We maintain rooftop solar arrays under contract and now clean them by hand with brushes and ladders. We want a solar panel cleaning robot that travels along a row by itself, to install on our customers' roofs.

1. Volume: 300 a year.
2. Array: two portrait modules up the slope, each 2278 x 1134 mm, frames 35 deep with an 11 lip, gaps of 20, tilt 20 degrees. Steps between neighbours reach 10 mm. No metal may touch the glass.
3. Cleaning: dry brushing, in both directions, over at least 98 % of the glass measured up the slope, at up to 25 m/min.
4. Energy: at least an hour per charge at full speed on dirty glass. Battery 25.6 V, for our 29.2 V chargers; motors rated 320 W in all.
5. Size: at most 55 kg, for two people; at most 200 mm past each edge of the array, 750 along the row and 300 above the glass.
6. Parking stand, existing: rails 41 wide, flush with the glass, centred 140 inside each outer edge and 57 above the middle seam; rails continuing both edges of the array; a 41 mm post 108 outside each edge.
7. Wind: parked without power, it holds 500 N along the row at each end. Anywhere on the row it holds 600 N of uplift at each end, beyond its weight.
8. Safety: a latching stop cuts all drives, and the robot brakes when power fails.
9. Environment: outdoors, -10 to 60 °C; electrical units to IP65.
10. Service: brushes are changed on the roof with hand tools, with the frame left together.
11. Maker: a sheet-metal and machining shop. Its coating line takes pieces up to 2.7 m, and its tumbler pieces under 300 mm.
12. Works cost: at most 4,500 euros.

---

**What the roof asks for**

The array is 2 x 2278 + 20 = 4576 mm up the slope, so the robot is a bridge nearly 5 m long. I plan for 47.5 kg. At 20 degrees that puts 438 N on the glass and 159 N down the slope. On dusty glass I count on a friction of 0.3, so the tyres grip with at most 131 N, and with less as the bristles carry part of the weight.

I allow each brush line 2.5 N m of drag. At 55 mm radius that is 45 N each, and both lines turn the same way, so the drags add. With 25 N for rolling, travel needs about 115 N. The brush torque is an estimate and must be measured.

**Two brushes, with the wheels between them**

One brush would make a narrower bridge, but in one direction the wheels would print tracks behind it. With a brush on each side of the wheels, one always follows them. The brushes are 120 across and 338 apart, between two beams 500 apart.

One roller over the full length loses to sag. A 40 x 1.2 aluminium core of 2.1 m, with its sleeves, sags about 1.5 mm. Sag grows with the fourth power of length, so 4.3 m would give about 25 mm, against 5 mm of bristle depth. Each line is therefore two rollers on a common axle in a middle plate.

**Keeping five metres square**

A motor at each end would need two motors, two drivers and a control loop, and would still skew when one end slips. The cost aim decides for one motor in the lower carriage. Chains and two 16 x 1 stainless shafts tie all eight wheels together. If the wheels share the load, the lower shaft passes 3.9 N m and twists 0.039 rad, which is 1.8 mm at the tread.

The wheels are 90 x 40 with a polyurethane tread. The outer ones run 120 to 160 inside the array's edges and one middle pair 37 to 77 above the seam, so they meet the stand's rails. A wheel sinks only 1.1 mm into a 20 mm gap.

**Drives**

- **Travel:** 115 N x 0.045 m = 5.2 N m is needed. A 120 W motor with a 30:1 head is rated 8.5 N m, which gives 189 N, and 28 m/min at 100 rpm. The chain pulls 8.5 / 0.018 = 472 N, 945 at the peak, and breaks at 4400. Where the chain runs on past a wheel's sprocket, both its runs pull on the axle, with about 790 N together. Overhung, that loads the nearer 6002 bearing with 790 x 33.9 / 17 = 1,580 N. At a rating of 5.6 kN that is some 7,400 hours.
- **Brushes:** 5 N m is needed for both lines. A 200 W motor with a 10:1 head is rated 5.7 N m at 300 rpm. It lies in the upper carriage, with one chain to each line.
- **Brake:** 0.5 N m x 30 / 0.045 m = 333 N, more than the tyres can grip.

Both motors use the same slotted plate, which slides up to tension the chains. An acetal shoe tensions each of the other two chains.

**Frame and carriages**

A 4.9 m beam doesn't fit the coating line, so each side is two 2440 mm lengths of one 6063 extrusion, 20 x 60 with 1.6 walls. One drilling serves all four places. A folded 2 mm channel, 520 long, splices each side. If the whole weight were spread evenly between the two handles, each splice would carry 142 N m and about 45 MPa at its screw holes.

Cast carriages would need large tools for 600 pieces a year. Folded 5052 sheet needs none: two 3 mm walls, a 2 mm floor pan and a 2 mm arched cover. Sheet pieces too long for the tumbler have their edges brushed. Axle housings are 6061, and axles 303 stainless with a seal on each side of the bearings.

**Staying on the array**

Four polyurethane rollers hang the bridge on the upper edge. Two sprung arms press rollers on the lower edge with 25 N each (38 N at the spring x 70/105). A cone under each arm's roller swings the arm out as the robot is set down.

A 6 mm hook at each end reaches 25 under the frame with 12 clear. With 600 N at its very tip and the usual 1.5 on wind, the screw section sees 1.5 x 600 x 61 / 341 = 161 MPa, against a typical yield of about 190, though only 160 is guaranteed. At 5 thick it would see 1.5 x 600 x 61 / 237 = 232 MPa.

Four acetal skids run 5 above the modules' frames. If the bridge pitches they touch first, at about 2 degrees, before any metal reaches the glass.

**Parking**

The tyres can't hold 500 N at each end, so each carriage has a solenoid bolt that its spring throws without power. The bolt drops into a 5 mm aluminium dock on the stand's post. The dock's web sees 500 x 23.5 / 162 = 73 MPa at its screws. To leave, the robot leans on rubber buffers on the posts, which unloads the bolts. Magnets on the stand and at the far end of the row trip a sensor on each side of the upper carriage; the site must fit them.

**Sweeping and changing brushes**

A fixed lath brush under each carriage wipes the strip outside the rollers. Screwed to the floor from below, it could be changed only with the hooks off and the bridge lifted. So it sits on a 3 mm stainless holder, which one screw below the beam fastens to the inner wall. With that screw out, a hex key hooked into its hole draws holder and lath out sideways. The 3 mm bring the lath below the floor's screw heads, which stand 2.2 proud. Each roller has two bought sleeves with 14 mm between them. Polypropylene grows about 0.1 mm per metre and kelvin more than aluminium, so 2.06 m over 40 K needs 8 mm.

A screw in each end plug slides it 30 mm back into the core, off the axle. With both plugs back, the roller lifts straight out. The brush housings slide 8 down as bristles wear.

**Battery, box and leads**

The battery is 25.6 V and 15 Ah, or 384 Wh, and sits in the lower carriage. The control box stands on that carriage's cover, within reach from the eaves. Five leads run to the upper carriage inside one beam, whose middle chamber of 16.8 x 26 passes their plugs. The stop button opens the main relay's coil and the feed of brake and locks.

The main bought parts are motors, chains, sprockets, bearings, seals, brush sleeves, guide rollers, locks, sensors, battery, enclosure, drivers and switches.

**Assembly and service**

1. Build the axle units on the bench and screw them to the middle plate and inner walls.
2. Bolt beams and splices to the middle plate on a flat jig, and lay in rollers and shafts.
3. Fit each inner wall with its drive, push the roller plugs home, then fit the end walls.
4. Pull the leads through, then fit floors, lath brushes, sensors, control box and covers.
5. Set the robot on the array and fit the hooks last.

The lower cover and control box lift off as one and unplug from below.

**Check against the brief**

- **Swept glass:** met. About 10 mm on each side of the seam, 3 under each inner wall and 1 at each outer edge are missed. With 5 more at each roller's end for splayed tips, that is 48 of 4512 mm, or 1 %.
- **Speed:** not met on dusty glass at full brush drag, where grip falls short. The motor gives 28 m/min at its rating.
- **Charge:** to be tested. Worst-case drag takes 205 W at the shafts and about 300 W from the battery, which gives 1.3 hours from a new, warm pack. Below 78 % of its capacity, from cold or age, the hour is lost, and the pack must grow unless the measured drag is lower. An ordinary pass should draw far less.
- **Voltage and power:** met, 25.6 V and 120 + 200 W.
- **Mass:** to be tested; 47.5 kg estimated.
- **Size:** met. 160 past each edge, 672 over the sensors, and about 260 to the top of the battery lead.
- **No metal on glass:** met.
- **Steps of 10 mm:** to be tested, and not met from a standstill on dusty glass. The hooks clear 12 when level, but the short wheelbase pitches the bridge. Once the skids have lifted the front tyres by 2, the last 8 take a push of 0.325 x 219 = 71 N at a friction of 0.3, and the rear tyres grip with 66. Larger wheels or ramps at the joints must be laid out.
- **Uplift, 600 N:** to be tested. The hook holds only in sheet certified above 161 MPa, or at 8 thick. The 2 mm floor that carries it needs a load test, and first a sum with its lips: flat, it would see 1.5 x 430 x 120 / 333 = 232 MPa, so it may need a rib.
- **Parked, 500 N:** to be tested, as the same kind of floor carries each lock. The bolt is rated 1.5 kN, and the dock holds.
- **Stop and brake:** met.
- **IP65:** to be tested for the control box, as its openings are cut here; the other units are bought to it. The carriages only guard and drain.
- **Temperature:** to be tested. In air of 60 °C the control box reaches 68 to 80 even without sun, so the ratings of its parts must be checked. The battery mustn't be charged below 0 °C.
- **Brush change:** met. The rollers lift out from above, and the lath brushes slide out sideways with the hooks on, which keeps hands from under the bridge.
- **Cost:** not costed, which must be done against the 4,500 euros before release. One travel motor, one beam for four places and folded carriages serve it.

The model that follows has neither the reversed brush line nor the wind gauge yet, and both hold up its release, as do the steps of 10 mm. Next:

1. Lay out the reversed brush line, and measure grip and both drags.
2. Choose the gauge and set the wind limit for a run.
3. Lay out larger wheels or ramps for the steps, and settle the hook's sheet and the floor's rib.

Two weaknesses weigh most. On dusty glass grip exceeds the travel force by 16 N at most, and falls below it as the bristles take weight off the tyres: if they slide at 0.3 too, 90 N of drag leaves 131 - 90 = 41 N of grip. One brush line must turn the other way, so that the drags cancel and 25 N suffice, at the cost of a reversing stage. That leaves 41 - 25 = 16 N for any difference between the two drags, so both must be measured. And the robot resists strong wind along the row only in its stand, so it must be sent there before a storm. A wind gauge must do that by itself, while the tyres can still drive against the wind: 16 N to spare is a wind of only 6 m/s, as 30 m/s pushes with about 410 N. Posts can't stop a stranded robot: after 5 m in a 30 m/s gust it slides at some 6 m/s, and its 47.5 x 6² / 2 = 855 J makes 28.5 kN over 30 mm of buffer. So a run may start only when the forecast leaves time to fetch the robot, or to tie both its ends to the rack.

design.py (build123d, millimetres) builds the pieces and their assembly, and ends with product, the parts list, where each made piece names the folder of its shop programs. Its other words: bodies: what moves as one, the first standing still; joins: how the copies of a body hold; joints: a tree, each at 0 in the pose drawn; stops: copies that meet at the end of a range; couples: gears, screws, belts and cables; springs: their two ends; cables: drawn only; order: each copy with the way it comes from, and how far; show: about six seconds of the product at work; stands: false if it is held, hung or bolted down; mounted: what a wall, door or bench holds; bends: pressed aside as the other moves; yearly: how many are made in a year; spec: the ratings, loads, sizes and flows of such a product; drives: what moves each axis; tools: tool points with their payload. Part 1 of 4:

FILE: design.py
"""Solar panel cleaning robot: a dry-brushing bridge that travels along a row of two portrait modules.

The robot's own frame has x along the row, y up the slope from the middle of the bridge, and z off the glass.
Its two halves are alike, turned half round. In a carriage, y runs outward from the face of its inner wall.
"""
import math
from collections import Counter, defaultdict

from build123d import *


# The array
TILT, EAVES = 20, 450
MODULE_L, MODULE_W, MODULE_GAP, MODULE_H, MODULE_LIP, GLASS_T, GLASS_BED = 2278, 1134, 20, 35, 11, 4, 2
EDGE = MODULE_L + MODULE_GAP / 2
ROW_END, STRUT, PURLIN_IN = 885, 41, 480
CLAMP_L, CLAMP_LAP, CLAMP_T = 40, 9, 1.5
TRAVEL = (-1300, 1430)
BUFFER_D, BUFFER_L, BUFFER_STUD, BUFFER_Y, POST_TAP = 40, 30, 20, 2396, 25
MAGNET, MAGNET_LEAD = (85, 25, 43), 22

# Sheet, and holes for screws and clinch parts
WALL_T, SKIN_T = 3, 2
EDGE_BREAK = 0.3  # brushed on to the cut edges of pieces that are too large to tumble
PITCH = {3: 0.5, 4: 0.7, 5: 0.8, 6: 1, 8: 1.25, 10: 1.5, 12: 1.75}
CLEAR = {3: 3.2, 4: 4.5, 5: 5.5, 6: 6.6, 8: 9, 10: 11, 12: 13}
CLINCH = {4: (5.4, 7.9, 2), 5: (6.4, 8.7, 2), 6: (8.7, 11, 4)}  # hole, body, height
LEAD_IN = 0.5
SLOT_WASHER_D, SLOT_WASHER_BORE, SLOT_WASHER_T = 17, 6.4, 3  # DIN 7349 M6: it bridges a slot, and lays 6 kN on its edges with 51 MPa

# Beams and splices
SPAN, BEAM_W, BEAM_H, BEAM_Z, BEAM_WALL, BEAM_R = 500, 20, 60, 65, 1.6, 1.5
SLOT_W, SLOT_LIP, SLOT_DEPTH = 6.2, 1.8, 6.1  # slot 6, for M5 slot nuts
DUCT_H = 26  # the chamber for the leads
BOLT_ROWS = (BEAM_Z - 18.5, BEAM_Z + 18.5)  # each screw runs between two webs that stand under its head
SPLICE_L, SPLICE_LEG, SPLICE_PLAY, SPLICE_BOLTS, MIDDLE_BOLT = 520, 20, 0.5, (170, 230), 20
CAP_T, BEAM_START = 3, 5
CAP_PLUG, CAP_PLAY, CAP_BARB, CAP_BARBS = 10, 0.1, 0.4, (4, 7)
SIDE = SPAN / 2
BEAM_X = SIDE + BEAM_W / 2

# Carriages
CARRIAGE_L, OVER_MODULE, WALL_BOLT = 270, 110, 40
CARRIAGE_Y = EDGE - OVER_MODULE
BEAM_L = CARRIAGE_Y + CARRIAGE_L - CAP_T - BEAM_START
FLOOR_Z, COVER_Z, SHOULDER_R, SHOULDER_X, SHOULDER_ANGLE = 20, 145, 70, 182, 73
WALL_FOOT, WALL_TOP = FLOOR_Z + SKIN_T, COVER_Z - SKIN_T
SIDE_FLANGE, SIDE_FLANGE_TOP = 55, 93
TOP_FLANGE, TOP_FLANGE_W, TOP_BOLT = 38, 300, 25
MOTOR_NOTCH, MOTOR_NOTCH_R = (36, 21), 3  # in the end wall's top flange
FOOT_FLANGE, FOOT_W, FOOT_BOLT, FOOT_BOLTS = 30, 30, 20, (110, 205)
COVER_SCREW_X = 130
LIP_X, LIP_TOP, LIP_END, DRAIN_D = SIDE - 0.5, 45, 58, 6
DUCT_ENDS, DUCT_W, DUCT_ENTRIES = (100, 145), 17, (106, 124, 140)  # a slot that the plugs pass aslant, and where the leads cross it
HANDLE_PITCH, HANDLE_H, HANDLE_T, HANDLE_W, HANDLE_FOOT, HANDLE_BOLT = 160, 55, 17, 22, 15, 17  # 31 for the fingers beside the control box

# Chains, ISO 606 05B-1, which breaks at 4.4 kN; the travel drive pulls 470 N, and 950 at its peak
CHAIN_PITCH, CHAIN_ROLLER, CHAIN_INSIDE, CHAIN_H, CHAIN_PLATE, CHAIN_SLACK = 8, 5, 3, 7.1, 0.85, 0.2
TEETH, TOOTH_W, TIP_D, SPROCKET_HUB = 14, 2.8, 39.2, 25
PITCH_R = CHAIN_PITCH / 2 / math.sin(math.pi / TEETH)
LINKS = {"Travel chain": 46, "Wheel chain": 38, "Brush chain": 58}
WHEELBASE, BRUSH_CENTRES = ((LINKS[chain] - TEETH) * CHAIN_PITCH / 2 - CHAIN_SLACK for chain in ("Wheel chain", "Brush chain"))

# Wheels, shafts and brushes
WHEEL_D, WHEEL_W, TREAD, CROWN = 90, 40, 6, 0.5
HUB_D, HUB_BOSS, HUB_RIM, HUB_WEB, HUB_RECESS, HUB_BORE_L = WHEEL_D - 2 * TREAD, 30, 70, 8, 24, 30
HUB_GROOVES, HUB_GROOVE_W, HUB_GROOVE_D = (8, 28), 4, HUB_D - 2  # key the tyre
WHEEL_AXES = [(side * WHEELBASE / 2, WHEEL_D / 2) for side in (-1, 1)]
SHAFT_D, SHAFT_WALL, SHAFT_PIN = 16, 1, 5
FLANGE_D, FLANGE_T, FLANGE_BOSS, FLANGE_L, FLANGE_PILOT, FLANGE_CIRCLE, FLANGE_PIN_Z = 50, 5, 26, 27, 2, 40, 17
BRUSH_D = 120
BRUSH_DEPTH = 5  # by which the glass bends the bristles
BRUSH_Z = BRUSH_D / 2 - BRUSH_DEPTH
BRUSH_SET = (-8, 2)  # how far the housings slide down, as the bristles wear, and up
CORE_D, CORE_WALL, SLEEVE_D, SLEEVE_HOLE = 40, 1.2, 48, 9
SLEEVE_GAP = 14  # two sleeves outgrow their core by 10 in 50 K
TUFT_ROWS, TUFT_PITCH, TUFT_TWIST, TUFT_ROOT, TUFT_TIP = 8, 25, 3.3, (7, 7), (32, 16)  # round and along the roller
TUFT_CLEAR, SPLAY_L = 4, 50  # the end tufts fan out over so much of the roller, to so near the wall
PLUG_L, PLUG_NECK, PLUG_NECK_D, PLUG_LAND, PLUG_RELIEF, PLUG_RECESS, PLUG_SCREW_Z, PLUG_KEYWAY, ROLLER_FLOAT = 65, 30, 26, 8, 16, 21, 50, 5.3, 1
STRIP, STRIP_AT, STRIP_ROW, STRIP_W, STRIP_ROOT, STRIP_DEPTH = (30, 102, 5), (165, 48), 6, 10, 3, 2  # the lath brush under each carriage, in line with the roller on the far side
STRIP_HOLES = [(-8, side * 15) for side in (-1, 1)]
STRIP_Z = FLOOR_Z - WALL_T - STRIP[2]  # under its holder
HOLDER_W, HOLDER_TOP, HOLDER_Z, HOLDER_X = 42, 34, 29, SIDE - STRIP_AT[0]  # it passes beside the floor's screws, and its tab stays below the beam
SKID_L, SKID_W, SKID_SOLE, SKID_TOE, SKID_R, SKID_CLEAR, SKID_AT = 110, 15, 40, 2, 30, 5, (180, 107.5)  # two under each floor, over the modules' frames
SKID_HOLES, SKID_GRIP, SKID_RECESS = [(side * 10, 0) for side in (-1, 1)], 5, 8.5

# Axle units, along the axle from the face of the wall that carries them
AXLE_D, SEAT_D, SLIP_D, COLLAR_D, COLLAR_OUT, END_GAP = 15, 15.01, 14.97, 20, 10, 0.5
BEARING_D, BEARING_W, BEARING_RING, HOUSING_BORE = 32, 9, 20.4, 32.01  # 6002-2RS C3; the outer rings stand still, and slide in an H7 seat
SEAL_W, FAR_SEAL_D, FAR_SEAL_W = 7, 28, 4  # DIN 3760 20 x 32 x 7 and 20 x 28 x 4
CLIP_T, CLIP_GROOVE_D, CLIP_GROOVE_W, END_FLOAT = 1.2, 33.7, 1.3, 0.2  # DIN 472 32 x 1.2
SPACER_L, SEAL_SPACER_L, SPROCKET_W, SPROCKET_KEY, FIRST_BEARING = 8, 11, 18, 8.5, 9
SECOND_BEARING, CLIP_Z = FIRST_BEARING + BEARING_W + SPACER_L, FIRST_BEARING - END_FLOAT
BORE_DEPTH = SECOND_BEARING + BEARING_W
NEAR_SEAT = BORE_DEPTH + SEAL_SPACER_L
SEAT_END = NEAR_SEAT - 2  # the k6 seat runs on under the seal's spacer
FAR_SEAT = NEAR_SEAT + SPROCKET_W
HOUSING_W, HOUSING_L, HOUSING_BOLTS, SPIGOT_D = 44, BORE_DEPTH + FAR_SEAL_W + 1, 34, 36
HOUSING_D, EAR_AT, EAR_R = 42, 27, 7
HOUSING_TAP, HOUSING_DRILL, END_TAP, END_DRILL = 12, 16, 16, 20
TWIN_L, TWIN_POCKET, TWIN_POCKET_R, TWIN_WEB = WHEELBASE + HOUSING_W, WHEELBASE - HOUSING_W, 9, 8
KEY_W, KEY_L, KEY_SEAT, KEYWAY_TOP = 5, 16, 3, 9.8  # DIN 6885 A 5 x 5
WASHER_D, WASHER_T = 22, 2  # DIN 440 M6
NOSE_KEY = -COLLAR_OUT - HUB_BORE_L / 2
AXLES = {  # where its stack ends, and the middles of its keys
    "Idle axle": (NEAR_SEAT, [NOSE_KEY]),
    "Short axle": (FAR_SEAT, [NOSE_KEY, NEAR_SEAT + SPROCKET_KEY]),
    "Long axle": (FAR_SEAT + SPROCKET_W, [NOSE_KEY, FAR_SEAT + SPROCKET_KEY]),
    "Through axle": (FAR_SEAT + HUB_BORE_L, [NOSE_KEY, NEAR_SEAT + SPROCKET_KEY, FAR_SEAT + HUB_BORE_L / 2]),
}
MIDDLE_Y = -(FAR_SEAT - COLLAR_OUT) / 2
INNER_END, OUTER_END = MIDDLE_Y + FAR_SEAT, CARRIAGE_Y - COLLAR_OUT
ROLLER_L = OUTER_END - INNER_END - ROLLER_FLOAT
CORE_L = ROLLER_L - 2 * PLUG_NECK
SLEEVE_L = (CORE_L - SLEEVE_GAP) / 2
SHAFT_INSET = 1
SHAFT_L = OUTER_END - INNER_END - 2 * (WHEEL_W + SHAFT_INSET)
MIDDLE_FLANGE = MIDDLE_BOLT - MIDDLE_Y + 12
GUARD_W, GUARD_Z, GUARD_END, GUARD_TAB, GUARD_SCREWS = 148, 89, 62, 18, [(-90, 69), (90, 69)]
GUARD_NOTCH, GUARD_SEAM, GUARD_RELIEF = SPROCKET_HUB + 3, 0.5, 1
SHELF_Z, SHELF_NECK, SHELF_END = WALL_FOOT - 2 * WALL_T, 40, GUARD_END - SKIN_T - 1

# Drives
TRAVEL_Z, MOTOR_Z, MOTOR_SET = 109, 103, (101, 111)  # heights of travel motor and brush motor, and the range in which their plates slide
SHOE_SET, SHOE_D, SHOE_RIM_D, SHOE_BORE, SHOE_W, SHOE_GROOVE = (49, 63), 28, 32, 13, 12, 7.5  # from new to a chain 2 % longer
BRUSH_X = round(math.sqrt(BRUSH_CENTRES ** 2 - (MOTOR_Z - BRUSH_Z) ** 2), 1)
BRUSH_AXES = [(side * BRUSH_X, BRUSH_Z) for side in (-1, 1)]
BRUSH_LEAN = math.degrees(math.atan2(MOTOR_Z - BRUSH_Z, BRUSH_X))
CHAIN_RUNS = {"Travel chain": [*WHEEL_AXES, (0, TRAVEL_Z)], "Wheel chain": [*WHEEL_AXES, (0, SHOE_SET[0])], "Brush chain": [BRUSH_AXES[0], (0, MOTOR_Z)]}
WHEEL_PLANE, BRUSH_PLANES = NEAR_SEAT + TOOTH_W / 2, [seat + SPROCKET_W - TOOTH_W / 2 for seat in (NEAR_SEAT, FAR_SEAT)]
MOTOR_D, MOTOR_PILOT, MOTOR_CIRCLE, BRAKE_D = 60, 40, 52, 56  # face of a size 60 planetary head
TRAVEL_MOTOR, BRUSH_MOTOR, BRAKE_L = (70, 80), (52, 104), 30  # lengths of head and motor
MOTOR_CAP, OUTLET_IN, OUTLET_L = 40, {"Motor": 12, "Hall": 30}, 10  # its end cap carries a socket for the phases, and one for Hall sensors and brake
PILLAR_HEX, PILLAR_D, PILLAR_X, PILLAR_Z, PILLAR_L = 14, 13.08, 64, 123, {"Short pillar": 54, "Pillar": 87}
PILLAR_SLOT = PILLAR_HEX + 0.4  # in the twin housing; the hexagon is 16.2 over its corners
PILLARS = [(-PILLAR_X, PILLAR_Z), (PILLAR_X, PILLAR_Z), (0, SHOE_SET[0])]
PLATE_T, PLATE_EAR = 6, 9.5
MOTORS = {  # height of its axis, its pillars, where its sprockets start, and their number
    "Travel motor": (TRAVEL_Z, "Short pillar", NEAR_SEAT + TOOTH_W, 1),
    "Brush motor": (MOTOR_Z, "Pillar", FAR_SEAT + SPROCKET_W, 2),
}
FACES = {motor: WALL_T + PILLAR_L[pillar] + PLATE_T for motor, (_, pillar, _, _) in MOTORS.items()}

# Guide rollers and hooks
BAR_W, BAR_T, BAR_Y, UPPER_BAR_L, LOWER_BAR_L, BAR_SCREWS = 40, 10, 140, 440, 300, (45, 140)
BAR_Z = FLOOR_Z - BAR_T
GUIDE_D, SMALL_GUIDE_D, GUIDE_W, GUIDE_BORE, GUIDE_SLEEVE_D, GUIDE_SLEEVE_L = 60, 50, 25, 12, 18, 30
CONE_IN, CONE_L = 6, 12
STEMS = [(side * x, OVER_MODULE + d / 2) for x, d in ((200, GUIDE_D), (75, SMALL_GUIDE_D)) for side in (-1, 1)]
STEM_HEX, STEM_HEX_L, STEM_THREAD, STEM_RELIEF, STEM_RELIEF_D, JOURNAL_D = 17, 8, 35, 4, 9.4, 11.97
ARM_L, ARM_W, ARM_T, PIVOT_X, ARM_SWING = 105, 25, 12, 65, 5.7
BUSH_D, BUSH_L, BUSH_FLANGE, PIVOT_L = 14, 5, 1, 15  # ISO 7379 shoulder screw 12 x 15
GUIDE_TOP = BAR_Z - PIVOT_L + BUSH_FLANGE
STOP_AT, STOP_D, STOP_L, STOP_HOLE, STOP_OFFSET = 45, 6, 20, 12, 1.5
SPRING_AT, SPRING_D, SPRING_WIRE, SPRING_L, SPRING_FREE, SPRING_COILS, SPIGOT_TAP = 70, 12, 1.4, 33, 45, 9, 10
SPRING_Z, SEAT_Y = GUIDE_TOP + ARM_T / 2, BAR_Y + ARM_W / 2 + SPRING_L
SEAT_W, SEAT_L, SEAT_BOLT, SEAT_BOLT_PITCH = 40, 30, 20, 22
HOOK_W, HOOK_T, HOOK_R, HOOK_GAP, HOOK_UNDER, HOOK_BOLT_Y, HOOK_BOLT_PITCH = 70, 6, 9, 11, 12, 146, 40
HOOK_LAP, WING_L, WING_ANGLE = 25, 25, 30  # 14 of the lap are left when the arms give way fully

# Parking locks and their docks
# A gust of 30 m/s along the row pushes the bridge with 410 N, and the tyres hold 130; each lock is rated for 500 N.
LOCK_X, LOCK_Y, LOCK_W, LOCK_H, LOCK_PITCH, LOCK_TAP = 210, BUFFER_Y - CARRIAGE_Y, 36, 72, 26, 10  # on the side toward the stand, outside the modules' edge
LOCK_NOSE_D, LOCK_NOSE_L, LOCK_OUTLET = 18, 5, 6
BOLT_D, BOLT_THROW, BOLT_GUIDE, ARMATURE_D, ARMATURE_L = 12, 20, 14, 16, 30  # thrown, it stands 15 deep in the dock, and 9 when the wind lifts the bridge
DOCK_W, DOCK_T, DOCK_R, DOCK_CLEAR, DOCK_LAP, DOCK_SCREWS = 52, 5, 6.5, 5, 15, [(side * 11, 33) for side in (-1, 1)]
DOCK_PLAY, DOCK_LAND, RAMP_L, RAMP_ANGLE = (4, 8, 12), 17, 32, 30  # play of the bolt: toward the modules, toward the buffer, and to each side

# Row-end sensors
SENSOR_Y, SENSOR_X, SENSOR_L, SENSOR_W, SENSOR_H, SENSOR_BOLTS = 140, 312, 48, 25, 16, 28  # they pass outside the modules' edge
MAGNET_Y = CARRIAGE_Y + SENSOR_Y
BRACKET_BOLTS, BRACKET_L, BRACKET_W, SENSOR_TAP = 44, 60, 16, 11
SENSOR_HOLE_Z, SENSOR_HOLE_D = 29.5, 8
BEAM_FOOT = BEAM_Z - BEAM_H / 2

# Battery
BATTERY, BATTERY_AT, BATTERY_GLAND = (165, 140, 72), (154, 145), (168, 90)
PAD, PAD_R, PAD_SQUEEZE, PADS_X = (40, 130, 6), 3, 1.5, (92, 216)
STRAP_X, STRAP_W, STRAP_FOOT, STRAP_BOLT, STRAP_TAB, STRAP_PLAY = 135, 40, 24, 15, 22, 0.5
BATTERY_Z = WALL_FOOT + PAD[2]
STRAP_TOP = BATTERY_Z + BATTERY[2] + PAD[2] - PAD_SQUEEZE
STRAP_BOLTS = [(STRAP_X, BATTERY_AT[1] + side * (BATTERY[1] / 2 + STRAP_BOLT)) for side in (-1, 1)]

# Control box; places in it are measured from the middle of its underside
BOX_L, BOX_W, BOX_H, LID_H, BOX_T, BOX_R, BOX_AT = 250, 150, 75, 15, 3, 8, (25, 136)
BOX_RIM, LID_SCREW_IN, BOX_POST, BOX_POST_IN, CORD, CORD_IN = 6, 8, 15, 2, 1.9, 14
BOX_GASKET_T, BOX_GASKET_GAP, BOX_SPACER_D, WINDOW_W = 3, 2, 12, 38  # free and squeezed
METER, METER_CUT, METER_AT = (48, 29), (45, 26), (-23, 28)
PANEL_HOLE, SOCKET_AT, CAP_OFFSET = 22, (29, 28), 36
SOCKET_DEPTH, SWITCH_DEPTH, NOSE_D, NOSE_END, PLUG_END, BATTERY_LEAD = 20, 40, 18, 11, 34, 8
GASKET_T, GASKET_GAP = 1.2, 1  # free and squeezed
STOP_AT_BOX, START_AT_BOX, ISOLATOR_AT = (0, 32), (-40, 32), (42, 32)
CONNECTORS = {  # coupling thread, length of the moulded plug, the socket's panel thread, and the insert
    "Motor": (12, 50, 16, "L-coded to IEC 61076-2-111, 4 poles, 16 A 63 V"),
    "Hall": (8, 34, 8, "A-coded to IEC 61076-2-104, 8 poles, 1.5 A 30 V"),
    "Sensor": (8, 34, 8, "A-coded to IEC 61076-2-104, 3 poles, 3 A 60 V"),
    "Lock": (8, 34, 8, "A-coded to IEC 61076-2-104, 4 poles, 3 A 30 V"),
}
PORT_ROWS, PORT_FIRST, PORT_PITCH, PORT_FLANGE, PORT_BARREL = (-82, -99), -34, 20, 3, 8  # two staggered rows of sockets in the box's floor
PORT_KINDS = ({"brush power": "Motor", "brush Hall": "Hall", "travel Hall": "Hall", "travel power": "Motor"},
              {"upper lock": "Lock", "lower lock": "Lock", "right sensor": "Sensor", "left sensor": "Sensor"})
PORTS = {name: (x, PORT_FIRST + (k + row / 2) * PORT_PITCH, kind) for row, (x, kinds) in enumerate(zip(PORT_ROWS, PORT_KINDS)) for k, (name, kind) in enumerate(kinds.items())}
WINDOW = ((-90, 0), (-90, PORT_FIRST))  # its middle and the centre of one end
CHASSIS_L, CHASSIS_W, CHASSIS_X, BOX_BOLTS = 156, 134, 8, [(x, y) for x in (-62, 76) for y in (-44, 44)]
DRIVER, DRIVERS_Y, DRIVER_EARS = (110, 52, 24), (-31, 31), [(-50, -21), (50, 21)]
BOARD_L, BOARD_W, BOARD_T, BOARD_R, BOARD_X, STANDOFF_L = 80, 134, 1.6, 3, -7, 32
BOARD_HOLES = [(x, y) for x in (-35, 35) for y in (-62, 0, 62)]
SOCKETS = {  # on the board
    "battery": (30, 50), "travel power": (31, 28), "brush power": (31, 12), "travel signal": (32, -16), "brush signal": (32, -34),
    "stop": (20, -58), "start": (8, -58), "meter": (-33, -45), "right sensor": (-33, -13), "left sensor": (-33, 16), "brake": (-33, 29), "locks": (-33, -29.5),
}
PIN_PITCH = {"VH": 3.96, "XH": 2.5, "XA": 2.5, "PH": 2}  # the JST series of the board's small plugs
BOARD_TOP = BOX_T + STANDOFF_L + BOARD_T

ON_FLOOR = (Align.CENTER, Align.CENTER, Align.MIN)
BOTH = (-1, 1)


def mirrored(xs, y):
    return [(side * x, y) for x in xs for side in BOTH]


def bent(plane, corners, thickness, radius=None):
    """The section of a sheet whose middle runs through the corners; the inside radius is one thickness, unless it is given."""
    points, radius = [Vector(c) for c in corners], radius or thickness
    ways = [(b - a).normalized() for a, b in zip(points, points[1:])]
    turns = list(zip(ways[:1] + ways, ways + ways[-1:]))
    across = [Vector(-(u + v).Y, (u + v).X) * (thickness / 2 / (1 + u.dot(v))) for u, v in turns]
    with BuildSketch(plane) as section:
        with BuildLine():
            Polyline(*[p + n for p, n in zip(points, across)], *[p - n for p, n in zip(points[::-1], across[::-1])], close=True)
        make_face()
        for p, n, (u, v) in list(zip(points, across, turns))[1:-1]:
            inward = n if u.cross(v).Z > 0 else -n
            fillet(section.vertices().sort_by_distance(p + inward)[0], radius)
            fillet(section.vertices().sort_by_distance(p - inward)[0], radius + thickness)
    return section.sketch


def deburred(part, thickness, edge, *covered):
    """A sheet piece with its outline broken by edge on both faces; 0 leaves it as cut. Flange ends in the covered planes are out of a hand's reach and stay square, as the holes do for their clinch nuts."""
    with BuildPart() as piece:
        add(part)
        sides = [face for face in piece.faces() if face.area > thickness / 2 * sum(e.length for e in face.edges())]
        outline = [e for e, count in Counter(e for face in sides for e in face.outer_wire().edges()).items() if count == 1]
        if edge:
            chamfer([e for e in outline if not any(plane.contains(e @ 0) and plane.contains(e @ 1) for plane in covered)], edge)
    return piece.part


def circles(plane, centres, d):
    with BuildSketch(plane) as sketch:
        with Locations(*centres):
            Circle(d / 2)
    return sketch.sketch


def slots(plane, ends, wide):
    """Upright slots, each given as (x, the centre of one end, the centre of the other)."""
    with BuildSketch(plane) as sketch:
        for x, a, b in ends:
            SlotCenterPoint((x, (a + b) / 2), (x, b), wide)
    return sketch.sketch


def profile(*points):
    """Half the section of a round piece, as (radius, z)."""
    with BuildSketch(Plane.XZ) as sketch:
        with BuildLine():
            Polyline(*points, close=True)
        make_face()
    return sketch.sketch


def hexagon(z, flats):
    with BuildSketch(Plane.XY.offset(z)) as sketch:
        RegularPolygon(flats / 2, 6, major_radius=False)
    return sketch.sketch


def keyway(wide=KEY_W):
    with BuildSketch() as sketch:
        Rectangle(KEYWAY_TOP, wide, align=(Align.MIN, Align.CENTER))
    return sketch.sketch


def key_outline(middles):
    with BuildSketch(Plane.YZ.offset(AXLE_D / 2 - KEY_SEAT)) as sketch:
        with Locations(*[(0, z) for z in middles]):
            SlotOverall(KEY_L, KEY_W, rotation=90)
    return sketch.sketch


def tapped(d, thread, drilled):
    """A blind tapped hole that runs from the origin toward -z."""
    core = (d - PITCH[d]) / 2
    with BuildPart() as hole:
        revolve(profile((0, 0), (d / 2, 0), (d / 2, -thread), (core, -thread), (core, -drilled), (0, -drilled - 0.6 * core)), Axis.Z)
    return hole.part


def square_pattern(pitch, x=0, y=0):
    return [(x + a * pitch / 2, y + b * pitch / 2) for a in BOTH for b in BOTH]


EARS = mirrored([EAR_AT], 0)


def axle_holes():
    """Pilots and screw holes for the wheel axles; a slot for the chain's shoe; slots for the brush housings, square to their chains, so that setting them leaves the tension."""
    with BuildSketch(Plane.XZ) as sketch:
        with Locations(*WHEEL_AXES):
            Circle(SPIGOT_D / 2 + 0.15)
            with Locations(*square_pattern(HOUSING_BOLTS)):
                Circle(CLEAR[5] / 2)
        add(slots(Plane.XY, [(0, *SHOE_SET)], CLEAR[6]))
        with Locations(*[Pos(*axis) * Rot(0, 0, -side * BRUSH_LEAN) for side, axis in zip(BOTH, BRUSH_AXES)]):
            add(slots(Plane.XY, [(0, *BRUSH_SET)], SPIGOT_D + 0.3))
            add(slots(Plane.XY, [(x, *BRUSH_SET) for x, _ in EARS], CLEAR[6]))
    return sketch.sketch


# ---------------------------------------------------------------- frame

def beam_section():
    inside = BEAM_W - 2 * BEAM_WALL
    slot_floor, web = BEAM_H / 2 - SLOT_DEPTH, DUCT_H / 2 + BEAM_WALL
    with BuildSketch() as section:
        RectangleRounded(BEAM_W, BEAM_H, BEAM_R)
        RectangleRounded(inside, DUCT_H, 0.5, mode=Mode.SUBTRACT)
        with PolarLocations(0, 2):
            with Locations((0, (web + slot_floor - BEAM_WALL) / 2)):
                RectangleRounded(inside, slot_floor - BEAM_WALL - web, 0.4, mode=Mode.SUBTRACT)
            with Locations((0, slot_floor)):
                RectangleRounded(inside, SLOT_DEPTH - SLOT_LIP, 0.5, align=(Align.CENTER, Align.MIN), mode=Mode.SUBTRACT)
                Rectangle(SLOT_W, SLOT_DEPTH, align=(Align.CENTER, Align.MIN), mode=Mode.SUBTRACT)
    return section.sketch


BEAM_BOLTS = [(z - BEAM_Z, y - BEAM_START) for z in BOLT_ROWS for y in (MIDDLE_BOLT, *SPLICE_BOLTS, CARRIAGE_Y + WALL_BOLT, CARRIAGE_Y + CARRIAGE_L - WALL_BOLT)]
BEAM_DUCT = [CARRIAGE_Y + y - BEAM_START for y in DUCT_ENDS]


def make_beam():
    """One section and one drilling serve all four places; -x is the side toward the brushes."""
    with BuildPart() as beam:
        extrude(beam_section(), BEAM_L)
        extrude(circles(Plane.YZ, BEAM_BOLTS, CLEAR[6]), BEAM_W, both=True, mode=Mode.SUBTRACT)
        extrude(slots(Plane.YZ, [(0, *BEAM_DUCT)], DUCT_W), -BEAM_W, mode=Mode.SUBTRACT)
    return beam.part


def make_beam_cap():
    """Two barbs round its hollow plug grip in the beam's middle chamber."""
    def section(z, over):
        with BuildSketch(Plane.XY.offset(-z)) as sketch:
            RectangleRounded(BEAM_W - 2 * BEAM_WALL + 2 * over, DUCT_H + 2 * over, 3 + over)
        return sketch.sketch

    with BuildPart() as cap:
        with BuildSketch():
            RectangleRounded(BEAM_W, BEAM_H, BEAM_R)
        extrude(amount=CAP_T, taper=2)
        extrude(section(0, -CAP_PLAY), -CAP_PLUG)
        for z in CAP_BARBS:
            loft([section(z, CAP_BARB), section(z + 2, -CAP_PLAY)], ruled=True)
        extrude(section(CAP_PLUG, -2), CAP_PLUG, taper=1, mode=Mode.SUBTRACT)
        fillet(cap.faces().filter_by(Plane.XY).filter_by_position(Axis.Z, -0.1, 0.1).sort_by(SortBy.AREA)[0].edges(), 0.7)
    return cap.part


SPLICE_HOLES = [(side * y, z) for side in BOTH for y in SPLICE_BOLTS for z in BOLT_ROWS]


def make_splice(edge=EDGE_BREAK):
    half = BEAM_H / 2 + SPLICE_PLAY + SKIN_T / 2
    toe, back = SKIN_T - SPLICE_LEG, SKIN_T / 2
    with BuildPart() as splice:
        extrude(bent(Plane.XZ, [(toe, BEAM_Z - half), (back, BEAM_Z - half), (back, BEAM_Z + half), (toe, BEAM_Z + half)], SKIN_T), SPLICE_L / 2, both=True)
        extrude(circles(Plane.YZ, SPLICE_HOLES + [(MIDDLE_BOLT, z) for z in BOLT_ROWS], CLEAR[6]), SKIN_T, mode=Mode.SUBTRACT)
    return deburred(splice.part, SKIN_T, edge)


def side_flanges(length, bolt, low, high):
    """The two flanges by which a cross plate is bolted to the beams."""
    with BuildPart() as flanges:
        for side in BOTH:
            x = side * (SIDE - WALL_T / 2)
            extrude(bent(Plane.XY.offset(low), [(x - side * 4 * WALL_T, WALL_T / 2), (x, WALL_T / 2), (x, length)], WALL_T), high - low, dir=(0, 0, 1))
        extrude(circles(Plane.YZ, [(bolt, z) for z in BOLT_ROWS], CLINCH[6][0]), SIDE, both=True, mode=Mode.SUBTRACT)
    return flanges.part


def make_middle_plate(edge=EDGE_BREAK):
    """Its shelf shuts the chain guard from below."""
    top, middle = BEAM_Z + BEAM_H / 2, WALL_T / 2
    with BuildPart() as plate:
        with BuildSketch(Plane.XZ) as web:
            with Locations((0, WALL_FOOT)):
                Rectangle(SPAN - 4 * WALL_T, top - WALL_FOOT, align=(Align.CENTER, Align.MIN))
            fillet(web.vertices().group_by(Axis.Y)[0], 10)
            with Locations(*GUARD_SCREWS):
                Circle(CLEAR[4] / 2, mode=Mode.SUBTRACT)
        extrude(amount=-WALL_T)
        extrude(bent(Plane.YZ, [(middle, WALL_FOOT + WALL_T), (middle, SHELF_Z + middle), (SHELF_END, SHELF_Z + middle)], WALL_T), SHELF_NECK / 2, both=True)
        with BuildSketch(Plane.XY.offset(SHELF_Z)):
            with Locations((0, SHELF_END)):
                RectangleRounded(GUARD_W, SHELF_END - 6 * WALL_T, 3, align=(Align.CENTER, Align.MAX))
        extrude(amount=WALL_T)
        extrude(axle_holes(), -WALL_T, mode=Mode.SUBTRACT)
    with BuildPart() as flanged:
        add(deburred(plate.part, WALL_T, edge, *[Plane.YZ.offset(side * SHELF_NECK / 2) for side in BOTH]))
        add(deburred(side_flanges(MIDDLE_FLANGE, MIDDLE_BOLT - MIDDLE_Y, BEAM_FOOT, top), WALL_T, edge))
    return flanged.part


def make_chain_guard():
    """Hood over the chain between the middle axles. Its end wall laps the shelf's edge and sheds the rain; the wheels cover the two notches by which it lifts off the sprockets' hubs."""
    x, z, foot = (GUARD_W - SKIN_T) / 2, GUARD_Z - SKIN_T / 2, SHELF_Z + WALL_T + 1
    start, tab, end, relief = WALL_T + 2 * SKIN_T, WALL_T + SKIN_T / 2, GUARD_END - SKIN_T / 2, 2 * SKIN_T + GUARD_RELIEF
    with BuildPart() as guard:
        extrude(bent(Plane.XZ.offset(-start), [(-x, foot), (-x, z), (x, z), (x, foot)], SKIN_T), GUARD_END - relief - start, dir=(0, 1, 0))
        with Locations(*[(side * x, start, foot) for side in BOTH]):
            Box(SKIN_T, GUARD_END - SKIN_T - GUARD_SEAM - start, GUARD_Z - relief - foot, align=(Align.CENTER, Align.MIN, Align.MIN))
        extrude(bent(Plane.YZ, [(start, z), (end, z), (end, SHELF_Z)], SKIN_T), GUARD_W / 2 - relief, both=True)
        with Locations((0, end, SHELF_Z)):
            Box(GUARD_W, SKIN_T, GUARD_Z - relief - SHELF_Z, align=ON_FLOOR)
        extrude(slots(Plane.XZ.offset(-GUARD_END), [(axle, 0, level) for axle, level in WHEEL_AXES], GUARD_NOTCH), SKIN_T, mode=Mode.SUBTRACT)
        for side, (screw, level) in zip(BOTH, GUARD_SCREWS):
            extrude(bent(Plane.XY.offset(level), [(side * x, 2 * start), (side * x, tab), (screw + side * GUARD_TAB / 2, tab)], SKIN_T), GUARD_TAB / 2, both=True)
        extrude(circles(Plane.XZ, GUARD_SCREWS, CLINCH[4][0]), -start, mode=Mode.SUBTRACT)
    return guard.part


def wall_blank():
    """An arched wall with flanges for the beams, the cover and the floor; each flange has its reliefs."""
    wide, notch, middle = SPAN - 4 * WALL_T, 2.5 * WALL_T, WALL_T / 2
    with BuildPart() as wall:
        with BuildSketch(Plane.XZ):
            with Locations((0, COVER_Z - SHOULDER_R)):
                SlotCenterToCenter(2 * SHOULDER_X, 2 * (SHOULDER_R - SKIN_T))
                Rectangle(wide, COVER_Z, align=(Align.CENTER, Align.MAX))
            with Locations((0, WALL_FOOT)):
                Rectangle(wide, COVER_Z, align=(Align.CENTER, Align.MIN), mode=Mode.INTERSECT)
            with Locations((0, WALL_TOP)):
                Rectangle(TOP_FLANGE_W + 2 * WALL_T, 2 * notch, mode=Mode.SUBTRACT)
            with Locations(*mirrored(FOOT_BOLTS, WALL_FOOT)):
                Rectangle(FOOT_W + 2 * WALL_T, 2 * notch, mode=Mode.SUBTRACT)
        extrude(amount=-WALL_T)
        add(side_flanges(SIDE_FLANGE, WALL_BOLT, WALL_FOOT, SIDE_FLANGE_TOP))
        extrude(bent(Plane.YZ, [(middle, WALL_TOP - 2 * notch), (middle, WALL_TOP - middle), (TOP_FLANGE, WALL_TOP - middle)], WALL_T), TOP_FLANGE_W / 2, both=True)
        for x, _ in mirrored(FOOT_BOLTS, 0):
            extrude(bent(Plane.YZ.offset(x), [(middle, WALL_FOOT + 2 * notch), (middle, WALL_FOOT + middle), (FOOT_FLANGE, WALL_FOOT + middle)], WALL_T), FOOT_W / 2, both=True)
        extrude(circles(Plane.XY.offset(WALL_FOOT), mirrored(FOOT_BOLTS, FOOT_BOLT), CLINCH[4][0]), WALL_T, mode=Mode.SUBTRACT)
    return wall.part


def make_inner_wall(edge=EDGE_BREAK):
    with BuildPart() as wall:
        add(wall_blank())
        extrude(axle_holes(), -WALL_T, mode=Mode.SUBTRACT)
        extrude(circles(Plane.XZ, PILLARS[:2], CLEAR[6]), -WALL_T, mode=Mode.SUBTRACT)
        extrude(circles(Plane.YZ, [(STRIP_AT[1], HOLDER_Z)], CLINCH[4][0]), SIDE, both=True, mode=Mode.SUBTRACT)  # for the lath's holder, on either side
        extrude(circles(Plane.XY.offset(WALL_TOP), mirrored([COVER_SCREW_X], TOP_BOLT), CLINCH[4][0]), -WALL_T, mode=Mode.SUBTRACT)
    return deburred(wall.part, WALL_T, edge, Plane.XY.offset(SIDE_FLANGE_TOP))


def make_end_wall(edge=EDGE_BREAK):
    """The brush motor's end cap rises into the notch of its top flange as the chains are taken up."""
    wide, deep = MOTOR_NOTCH
    with BuildPart() as wall:
        add(wall_blank())
        with BuildSketch(Plane.XY.offset(WALL_TOP)):
            with Locations((0, TOP_FLANGE)):
                RectangleRounded(wide, 2 * deep, MOTOR_NOTCH_R)
        extrude(amount=-WALL_T, mode=Mode.SUBTRACT)
        extrude(circles(Plane.XY.offset(WALL_TOP), mirrored([HANDLE_PITCH / 2], HANDLE_BOLT), CLINCH[6][0]), -WALL_T, mode=Mode.SUBTRACT)
    return deburred(wall.part, WALL_T, edge, Plane.XY.offset(SIDE_FLANGE_TOP))


def make_upper_cover(edge=EDGE_BREAK):
    with BuildPart() as cover:
        with BuildSketch(Plane.XZ):
            with BuildLine():
                centre = (SHOULDER_X, COVER_Z - SHOULDER_R)
                outer = CenterArc(centre, SHOULDER_R, 90, -SHOULDER_ANGLE)
                inner = CenterArc(centre, SHOULDER_R - SKIN_T, 90, -SHOULDER_ANGLE)
                Line(outer @ 1, inner @ 1)
                Polyline(outer @ 0, (0, COVER_Z), (0, WALL_TOP), inner @ 0)
            make_face()
            mirror(about=Plane.YZ)
        extrude(amount=CARRIAGE_L, dir=(0, 1, 0))
        top = Plane.XY.offset(COVER_Z)
        extrude(circles(top, mirrored([COVER_SCREW_X], TOP_BOLT), CLEAR[4]), -SKIN_T, mode=Mode.SUBTRACT)
        extrude(circles(top, mirrored([HANDLE_PITCH / 2], CARRIAGE_L - HANDLE_BOLT), CLEAR[6]), -SKIN_T, mode=Mode.SUBTRACT)
    return deburred(cover.part, SKIN_T, edge)


def make_lower_cover(edge=EDGE_BREAK):
    """Carries the control box, whose sockets hang through a window."""
    with BuildPart() as cover:
        add(make_upper_cover(edge=0))
        with BuildSketch(Plane.XY.offset(COVER_Z)):
            with Locations(BOX_AT):
                with Locations(*BOX_BOLTS):
                    Circle(CLINCH[5][0] / 2)
                SlotCenterPoint(*WINDOW, WINDOW_W)
            with Locations(BATTERY_GLAND):
                Circle(16.2 / 2)
        extrude(amount=-SKIN_T, mode=Mode.SUBTRACT)
    return deburred(cover.part, SKIN_T, edge)


FLOOR_SCREWS = mirrored(FOOT_BOLTS, FOOT_BOLT) + mirrored(FOOT_BOLTS, CARRIAGE_L - FOOT_BOLT)
SEAT_SCREWS = [(side * (PIVOT_X + SPRING_AT) + way * SEAT_BOLT_PITCH / 2, SEAT_Y + SEAT_BOLT) for side in BOTH for way in BOTH]
SKIDS = mirrored(SKID_AT[:1], SKID_AT[1])
SKID_SCREWS = [(x + a, y + b) for x, y in SKIDS for a, b in SKID_HOLES]
UNDERSIDE, LIP_ENDS = Plane.XY.offset(FLOOR_Z), [Plane.XZ.offset(-y) for y in (LIP_END, CARRIAGE_L - LIP_END)]
HOME = {"upper": 1, "lower": -1}  # the side of each carriage that faces the stand


def floor_blank(drain_y, home):
    """A pan whose lips stand between the beams, with a drain at its downhill end."""
    x, z = LIP_X - SKIN_T / 2, FLOOR_Z + SKIN_T / 2
    with BuildPart() as floor:
        with BuildSketch(UNDERSIDE):
            RectangleRounded(2 * LIP_X - 4 * SKIN_T, CARRIAGE_L, 2, align=(Align.CENTER, Align.MIN))
        extrude(amount=SKIN_T)
        extrude(bent(Plane.XZ.offset(-LIP_END), [(-x, LIP_TOP), (-x, z), (x, z), (x, LIP_TOP)], SKIN_T), CARRIAGE_L - 2 * LIP_END, dir=(0, 1, 0))
        extrude(circles(UNDERSIDE, FLOOR_SCREWS + square_pattern(LOCK_PITCH, home * LOCK_X, LOCK_Y), CLEAR[4]), SKIN_T, mode=Mode.SUBTRACT)
        extrude(circles(UNDERSIDE, mirrored(BAR_SCREWS, BAR_Y), CLEAR[6]), SKIN_T, mode=Mode.SUBTRACT)
        extrude(circles(UNDERSIDE, SKID_SCREWS, CLINCH[4][0]), SKIN_T, mode=Mode.SUBTRACT)
        extrude(circles(UNDERSIDE, [(home * LOCK_X, LOCK_Y)], LOCK_NOSE_D + 0.4), SKIN_T, mode=Mode.SUBTRACT)
        extrude(circles(UNDERSIDE, [(0, drain_y)], DRAIN_D), SKIN_T, mode=Mode.SUBTRACT)
    return floor.part


def make_upper_floor(edge=EDGE_BREAK):
    """The sensors' leads are laid into notches in its lips; the beams keep their grommets down."""
    with BuildPart() as floor:
        add(floor_blank(10, HOME["upper"]))
        extrude(circles(UNDERSIDE, STEMS, CLEAR[12]), SKIN_T, mode=Mode.SUBTRACT)
        extrude(slots(Plane.YZ, [(SENSOR_Y, SENSOR_HOLE_Z, LIP_TOP)], SENSOR_HOLE_D), SIDE, both=True, mode=Mode.SUBTRACT)
    return deburred(floor.part, SKIN_T, edge, *LIP_ENDS)


def make_lower_floor(edge=EDGE_BREAK):
    with BuildPart() as floor:
        add(floor_blank(CARRIAGE_L - 10, HOME["lower"]))
        extrude(circles(UNDERSIDE, mirrored([PIVOT_X], BAR_Y), CLEAR[10]), SKIN_T, mode=Mode.SUBTRACT)
        extrude(circles(UNDERSIDE, SEAT_SCREWS + STRAP_BOLTS, CLINCH[5][0]), SKIN_T, mode=Mode.SUBTRACT)
    return deburred(floor.part, SKIN_T, edge, *LIP_ENDS)


def skid_blank():
    toe, sole, high = SKID_L / 2, SKID_SOLE / 2, FLOOR_Z - SKID_CLEAR
    with BuildPart() as skid:
        with BuildSketch(Plane.XZ) as outline:
            Polygon((-toe, 0), (-toe, -SKID_TOE), (-sole, -high), (sole, -high), (toe, -SKID_TOE), (toe, 0), align=None)
            fillet(outline.vertices().group_by(Axis.Y)[0], SKID_R)
        extrude(amount=SKID_W / 2, both=True)
    return skid.part


def make_skid():
    """It runs clear of the modules' frames, and comes down on them when a step or a hand pitches the bridge, so that no metal meets the glass; its ramps of 20 degrees climb a step of 15."""
    with BuildPart() as skid:
        add(skid_blank())
        extrude(circles(Plane.XY, SKID_HOLES, CLEAR[4]), -FLOOR_Z, mode=Mode.SUBTRACT)
        extrude(circles(Plane.XY.offset(-SKID_GRIP), SKID_HOLES, SKID_RECESS), -FLOOR_Z, mode=Mode.SUBTRACT)
    return skid.part


# ---------------------------------------------------------------- axles, wheels, shafts and brushes

SINGLE, TWIN = [(0, 0)], [(x, 0) for x, _ in WHEEL_AXES]
TWIN_SCREWS = [screw for centre in TWIN for screw in square_pattern(HOUSING_BOLTS, *centre)]


def housing(section, centres, screws, d):
    """Both bearings of an axle float between a shoulder and a circlip, with a seal at each end; a spigot guides it in the wall."""
    bore, lip = HOUSING_BORE / 2, FAR_SEAL_D / 2
    with BuildPart() as seat:
        revolve(profile((0, 0), (bore + LEAD_IN, 0), (bore, LEAD_IN), (bore, BORE_DEPTH), (lip, BORE_DEPTH), (lip, HOUSING_L - LEAD_IN), (lip + LEAD_IN, HOUSING_L), (0, HOUSING_L)), Axis.Z)
        extrude(circles(Plane.XY.offset(CLIP_Z), SINGLE, CLIP_GROOVE_D), -CLIP_GROOVE_W)
    with BuildPart() as part:
        extrude(section, HOUSING_L - WALL_T, dir=(0, 0, 1))
        extrude(circles(Plane.XY, centres, SPIGOT_D), WALL_T)
        chamfer(part.edges().group_by(Axis.Z)[0], LEAD_IN)
        with Locations(*centres):
            add(seat.part, mode=Mode.SUBTRACT)
        with Locations(*[Pos(x, y, WALL_T) * Rot(180, 0, 0) for x, y in screws]):
            add(tapped(d, HOUSING_TAP, HOUSING_DRILL), mode=Mode.SUBTRACT)
    return part.part


def housing_section():
    flank = math.degrees(math.acos((HOUSING_D / 2 - EAR_R) / EAR_AT))
    with BuildSketch(Plane.XY.offset(WALL_T)) as section:
        with BuildLine():
            ears = [CenterArc((x, 0), EAR_R, middle - flank, 2 * flank) for x, middle in ((EAR_AT, 0), (-EAR_AT, 180))]
            for ear, other, middle in zip(ears, ears[::-1], (0, 180)):
                body = CenterArc((0, 0), HOUSING_D / 2, middle + flank, 180 - 2 * flank)
                Line(ear @ 1, body @ 0)
                Line(body @ 1, other @ 0)
        make_face()
    return section.sketch


def make_bearing_housing():
    """Carries a brush axle; two screws into its ears clamp it to the wall at the height that is set."""
    return housing(housing_section(), SINGLE, EARS, 6)


def make_twin_housing():
    """Holds a pair of wheel axles; its webs take the chain's pull off the wall. A pillar's flats slide in the slot of the upright web, so it can't turn with its screw; +y is up."""
    with BuildSketch(Plane.XY.offset(WALL_T)) as section:
        Rectangle(TWIN_L, HOUSING_W)
    with BuildPart() as twin:
        add(housing(section.sketch, TWIN, TWIN_SCREWS, 5))
        with BuildSketch(Plane.XY.offset(WALL_T + TWIN_WEB)):
            with Locations((0, TWIN_WEB - HOUSING_W / 2)):
                RectangleRounded(TWIN_POCKET, 2 * HOUSING_W, TWIN_POCKET_R, align=(Align.CENTER, Align.MIN))
        extrude(amount=HOUSING_L, mode=Mode.SUBTRACT)
        extrude(slots(Plane.XY, [(0, 0, HOUSING_W)], PILLAR_SLOT), HOUSING_L, mode=Mode.SUBTRACT)
    return twin.part


AXLE_NOSE = -COLLAR_OUT - HUB_BORE_L + END_GAP


def axle(kind):
    """Keyed nose, collar for the seal, k6 seat for both bearings and the seal's spacer, keyed tail; each end is tapped M6."""
    stack, keys = AXLES[kind]
    end, slip, seat, collar = stack - END_GAP, SLIP_D / 2, SEAT_D / 2, COLLAR_D / 2
    with BuildPart() as part:
        revolve(profile((0, AXLE_NOSE), (slip - LEAD_IN, AXLE_NOSE), (slip, AXLE_NOSE + LEAD_IN), (slip, -COLLAR_OUT), (collar - LEAD_IN, -COLLAR_OUT), (collar, LEAD_IN - COLLAR_OUT),
                        (collar, FIRST_BEARING - 2 * LEAD_IN), (collar - LEAD_IN, FIRST_BEARING), (seat, FIRST_BEARING), (seat, SEAT_END), (slip, SEAT_END),
                        (slip, end - LEAD_IN), (slip - LEAD_IN, end), (0, end)), Axis.Z)
        extrude(key_outline(keys), KEY_W, mode=Mode.SUBTRACT)
        with Locations(Pos(0, 0, end), Pos(0, 0, AXLE_NOSE) * Rot(180, 0, 0)):
            add(tapped(6, END_TAP, END_DRILL), mode=Mode.SUBTRACT)
    return part.part


def make_idle_axle():
    return axle("Idle axle")


def make_short_axle():
    return axle("Short axle")


def make_long_axle():
    return axle("Long axle")


def make_through_axle():
    return axle("Through axle")


SPACER_BORE, SEAL_SPACER_BORE, SPACER_EDGE = 15.1, 14.98, 0.5


def ring(outside, bore, length, edge=0.0):
    with BuildPart() as part:
        Cylinder(outside / 2, length, align=ON_FLOOR)
        if edge:
            chamfer(part.edges().filter_by(GeomType.CIRCLE), edge)
        Hole(bore / 2)
    return part.part


def make_short_spacer():
    return ring(COLLAR_D, SPACER_BORE, SPACER_L, SPACER_EDGE)


def make_seal_spacer():
    """The far seal runs on it. It slips over the axle's tail and is pressed on the seat, 0.03 tight, so it turns with the axle and lets no water under it."""
    with BuildPart() as spacer:
        add(ring(COLLAR_D, SEAL_SPACER_BORE, SEAL_SPACER_L))
        chamfer(spacer.edges().filter_by(GeomType.CIRCLE), SPACER_EDGE)
    return spacer.part


def make_long_spacer():
    return ring(COLLAR_D, SPACER_BORE, SPROCKET_W, SPACER_EDGE)


FLANGE_SCREWS = [(FLANGE_CIRCLE / 2 * math.cos(math.radians(a)), FLANGE_CIRCLE / 2 * math.sin(math.radians(a))) for a in (60, 180, 300)]


def make_wheel_hub():
    """A cup: its hollow side faces the wall, its closed side takes the end screw and a shaft flange."""
    bore, recess, rim = AXLE_D / 2, HUB_RECESS / 2, HUB_D / 2
    with BuildPart() as hub:
        revolve(profile((bore + LEAD_IN, 0), (rim, 0), (rim, WHEEL_W), (recess + LEAD_IN, WHEEL_W), (recess, WHEEL_W - LEAD_IN), (recess, HUB_BORE_L), (bore, HUB_BORE_L), (bore, LEAD_IN)), Axis.Z)
        with BuildSketch():
            Circle(HUB_RIM / 2)
            Circle(HUB_BOSS / 2, mode=Mode.SUBTRACT)
        extrude(amount=WHEEL_W - HUB_WEB, mode=Mode.SUBTRACT)
        with Locations(*[(0, 0, z) for z in HUB_GROOVES]):
            add(ring(HUB_D, HUB_GROOVE_D, HUB_GROOVE_W), mode=Mode.SUBTRACT)
        extrude(keyway(), HUB_BORE_L, mode=Mode.SUBTRACT)
        extrude(circles(Plane.XY.offset(WHEEL_W), FLANGE_SCREWS, 4), -HUB_WEB, mode=Mode.SUBTRACT)
    return hub.part

def make_tyre():
    """A crowned polyurethane tread, moulded on the hub and into its grooves."""
    with BuildPart() as tyre:
        with BuildSketch(Plane.XZ) as section:
            with BuildLine():
                tread = ThreePointArc((WHEEL_D / 2 - CROWN, 0), (WHEEL_D / 2, WHEEL_W / 2), (WHEEL_D / 2 - CROWN, WHEEL_W))
                Polyline(tread @ 0, (HUB_D / 2, 0), (HUB_D / 2, WHEEL_W), tread @ 1)
            make_face()
            fillet(section.vertices().group_by(Axis.X)[-1], 2)
        revolve(axis=Axis.Z)
        with Locations(*[(0, 0, z) for z in HUB_GROOVES]):
            add(ring(HUB_D, HUB_GROOVE_D, HUB_GROOVE_W))
    return tyre.part


SHAFT_HOLES = (FLANGE_PIN_Z - SHAFT_INSET, SHAFT_L - FLANGE_PIN_Z + SHAFT_INSET)


def make_shaft():
    with BuildPart() as shaft:
        add(ring(SHAFT_D, SHAFT_D - 2 * SHAFT_WALL, SHAFT_L))
        extrude(circles(Plane.XZ, [(0, z) for z in SHAFT_HOLES], SHAFT_PIN), SHAFT_D, both=True, mode=Mode.SUBTRACT)
    return shaft.part


FLANGE_BORE, FLANGE_PILOT_D = SHAFT_D + 0.2, HUB_RECESS - 0.1  # the tube is used as drawn


def make_shaft_flange():
    bore, pilot, disc, boss = FLANGE_BORE / 2, FLANGE_PILOT_D / 2, FLANGE_D / 2, FLANGE_BOSS / 2
    with BuildPart() as flange:
        revolve(profile((bore, -FLANGE_PILOT), (pilot - LEAD_IN, -FLANGE_PILOT), (pilot, LEAD_IN - FLANGE_PILOT), (pilot, 0), (disc, 0), (disc, FLANGE_T - LEAD_IN), (disc - LEAD_IN, FLANGE_T),
                        (boss, FLANGE_T), (boss, FLANGE_L - LEAD_IN), (boss - LEAD_IN, FLANGE_L), (bore + LEAD_IN, FLANGE_L), (bore, FLANGE_L - LEAD_IN)), Axis.Z)
        extrude(circles(Plane.XY, FLANGE_SCREWS, CLEAR[4]), FLANGE_T, mode=Mode.SUBTRACT)
        extrude(circles(Plane.XZ, [(0, FLANGE_PIN_Z)], SHAFT_PIN), FLANGE_BOSS, both=True, mode=Mode.SUBTRACT)
    return flange.part


PLUG_STOPS = (PLUG_SCREW_Z - PLUG_NECK, PLUG_SCREW_Z)  # where a plug's screw stands, from the core's end: at work, and drawn back


def make_brush_core():
    """The screw of each plug runs in a slot, which keeps the plug from sliding down the tube."""
    with BuildPart() as core:
        add(ring(CORE_D, CORE_D - 2 * CORE_WALL, CORE_L))
        extrude(slots(Plane.XZ, [(0, *PLUG_STOPS)], CLEAR[5]), CORE_D, mode=Mode.SUBTRACT)
        extrude(slots(Plane.XZ, [(0, *[CORE_L - z for z in PLUG_STOPS])], CLEAR[5]), -CORE_D, mode=Mode.SUBTRACT)
    return core.part


PLUG_D, PLUG_BORE = CORE_D - 2 * CORE_WALL - 0.3, 15.1  # the short land lets the roller lean 0.9 degrees on the nose


def make_brush_plug():
    """Its screw, eased five turns, is the knob that slides it off the axle's nose into the core; with both plugs drawn back, the roller lifts straight out."""
    bore, relief, recess, neck, body = PLUG_BORE / 2, PLUG_RELIEF / 2, PLUG_RECESS / 2, PLUG_NECK_D / 2, PLUG_D / 2
    with BuildPart() as plug:
        revolve(profile((bore + LEAD_IN, 0), (neck - LEAD_IN, 0), (neck, LEAD_IN), (neck, PLUG_NECK), (body, PLUG_NECK), (body, PLUG_L - 2 * LEAD_IN), (body - 2 * LEAD_IN, PLUG_L),
                        (recess, PLUG_L), (recess, HUB_BORE_L), (relief, HUB_BORE_L), (relief, PLUG_LAND), (bore, PLUG_LAND - 0.6 * (relief - bore)), (bore, LEAD_IN)), Axis.Z)
        extrude(keyway(PLUG_KEYWAY), HUB_BORE_L, mode=Mode.SUBTRACT)
        extrude(circles(Plane.XZ, [(0, PLUG_SCREW_Z)], 5), CORE_D, mode=Mode.SUBTRACT)
    return plug.part


def make_brush_sleeve():
    """The head of the plug's screw holds and drives it at one end; the other end is free to grow."""
    with BuildPart() as sleeve:
        add(ring(SLEEVE_D, CORE_D + 0.3, SLEEVE_L))
        extrude(circles(Plane.XZ, [(0, z) for z in PLUG_STOPS], SLEEVE_HOLE), SLEEVE_D, mode=Mode.SUBTRACT)
        extrude(slots(Plane.XZ, [(0, *PLUG_STOPS)], CLEAR[5]), SLEEVE_D, mode=Mode.SUBTRACT)
    return sleeve.part


def tuft(lean):
    """Its filaments flare from the sleeve along x; they are drawn as one solid, unbent"""
    with BuildPart() as part:
        for radius, z, (wide, long) in ((SLEEVE_D / 2, 0, TUFT_ROOT), (math.sqrt(BRUSH_D ** 2 - TUFT_TIP[0] ** 2) / 2, lean, TUFT_TIP)):
            with BuildSketch(Plane.YZ.offset(radius)):
                Polygon(*[(a * wide / 4, z + b * long / 2) for a, b in ((2, 0), (1, 1), (-1, 1), (-2, 0), (-1, -1), (1, -1))], align=None)
        loft(ruled=True)
    return part.part


def make_bristles():
    """The helical rows of one sleeve. Every second row stands half a pitch on, so that the tips overlap by 3; the end tufts lean over the plug's neck and over the gap."""
    margin = TUFT_ROOT[1] / 2 + 0.5
    first, last = TUFT_CLEAR + TUFT_TIP[1] / 2 - COLLAR_OUT - PLUG_NECK, (CORE_L - TUFT_TIP[1]) / 2
    steps, tufts = round(2 * (last - first) / TUFT_PITCH), []
    for k in range(steps + 1):
        tip = first + k * (last - first) / steps
        root = min(tip + (margin - first) * max(0, 1 - (tip - first) / SPLAY_L), SLEEVE_L - margin)
        twist, shape = TUFT_TWIST * (root - sum(PLUG_STOPS) / 2) / TUFT_PITCH, tuft(tip - root)
        tufts += [Pos(0, 0, root) * Rot(0, 0, (row + 0.5) * 360 / TUFT_ROWS + twist) * shape for row in range(k % 2, TUFT_ROWS, 2)]
    with BuildPart() as bristles:
        add(tufts, clean=False)
    return bristles.part


def make_strip_bristles():
    """They wipe the glass under a carriage, where the rollers don't reach; drawn as one solid, unbent"""
    with BuildPart() as bristles:
        with Locations((STRIP_ROW, 0, STRIP_ROOT)):
            Box(STRIP_W, STRIP[1] - 2, STRIP_ROOT + STRIP_Z + STRIP_DEPTH, align=(Align.CENTER, Align.CENTER, Align.MAX))
    return bristles.part


def make_strip_back():
    with BuildPart() as back:
        Box(*STRIP, align=ON_FLOOR)
        add(make_strip_bristles(), mode=Mode.SUBTRACT)
        extrude(circles(Plane.XY, STRIP_HOLES, CLEAR[4]), STRIP[2], mode=Mode.SUBTRACT)
    return back.part


def make_strip_holder():
    """Carries the lath below the heads of the floor's screws, so that both slide out sideways; x runs outward from the lath's middle, and z up from the floor's underside."""
    middle, tab = WALL_T / 2, HOLDER_X + WALL_T / 2
    with BuildPart() as holder:
        extrude(bent(Plane.XZ, [(-STRIP[0] / 2, -middle), (tab, -middle), (tab, HOLDER_TOP - FLOOR_Z)], WALL_T, SKIN_T), HOLDER_W / 2, both=True)
        extrude(circles(Plane.XY, STRIP_HOLES, 4), -WALL_T, mode=Mode.SUBTRACT)
        extrude(circles(Plane.YZ.offset(HOLDER_X), [(0, HOLDER_Z - FLOOR_Z)], CLEAR[4]), WALL_T, mode=Mode.SUBTRACT)
    return holder.part


# ---------------------------------------------------------------- drives

MOTOR_BORE, MOTOR_SCREWS = MOTOR_PILOT + 0.05, square_pattern(MOTOR_CIRCLE / math.sqrt(2))
OUTLETS = {motor: {kind: sum(lengths) - z for kind, z in OUTLET_IN.items()} for motor, lengths in zip(MOTORS, (TRAVEL_MOTOR, BRUSH_MOTOR))}
TOP_SLOT, FOOT_SLOT = [z - PILLAR_Z for z in MOTOR_SET], (MOTOR_SET[0] - SHOE_SET[1], MOTOR_SET[1] - SHOE_SET[0])  # y runs downward from the motor's axis


def make_motor_plate():
    """Slides up on its pillars to take up 1 % of the motor's chains."""
    with BuildPart() as plate:
        with BuildSketch():
            Polygon((-PILLAR_X, TOP_SLOT[1]), (-PILLAR_X, TOP_SLOT[0]), (PILLAR_X, TOP_SLOT[0]), (PILLAR_X, TOP_SLOT[1]), (0, FOOT_SLOT[1]), align=None)
            offset(amount=PLATE_EAR)
            Circle(MOTOR_BORE / 2, mode=Mode.SUBTRACT)
        extrude(amount=PLATE_T)
        extrude(circles(Plane.XY, MOTOR_SCREWS, CLEAR[5]), PLATE_T, mode=Mode.SUBTRACT)
        extrude(slots(Plane.XY, [(-PILLAR_X, *TOP_SLOT), (PILLAR_X, *TOP_SLOT), (0, *FOOT_SLOT)], CLEAR[6]), PLATE_T, mode=Mode.SUBTRACT)
    return plate.part


PILLAR_SHOULDER = WHEEL_PLANE - SHOE_W / 2 - WALL_T


def pillar(length):
    """Its hexagon is held by the twin housing's slot, or by a spanner; a shoe is pressed on up to the shoulder."""
    flat, corner, shank = PILLAR_HEX / 2 - LEAD_IN, PILLAR_HEX / 2 + 3 * LEAD_IN, PILLAR_D / 2
    with BuildPart() as part:
        revolve(profile((0, 0), (flat, 0), (corner, corner - flat), (corner, PILLAR_SHOULDER), (shank, PILLAR_SHOULDER), (shank, length - LEAD_IN), (shank - LEAD_IN, length), (0, length)), Axis.Z)
        extrude(hexagon(0, PILLAR_HEX), length, mode=Mode.INTERSECT)
        with Locations(Pos(0, 0, length), Rot(180, 0, 0)):
            add(tapped(6, END_TAP, END_DRILL), mode=Mode.SUBTRACT)
    return part.part


def make_pillar():
    return pillar(PILLAR_L["Pillar"])


def make_short_pillar():
    return pillar(PILLAR_L["Short pillar"])
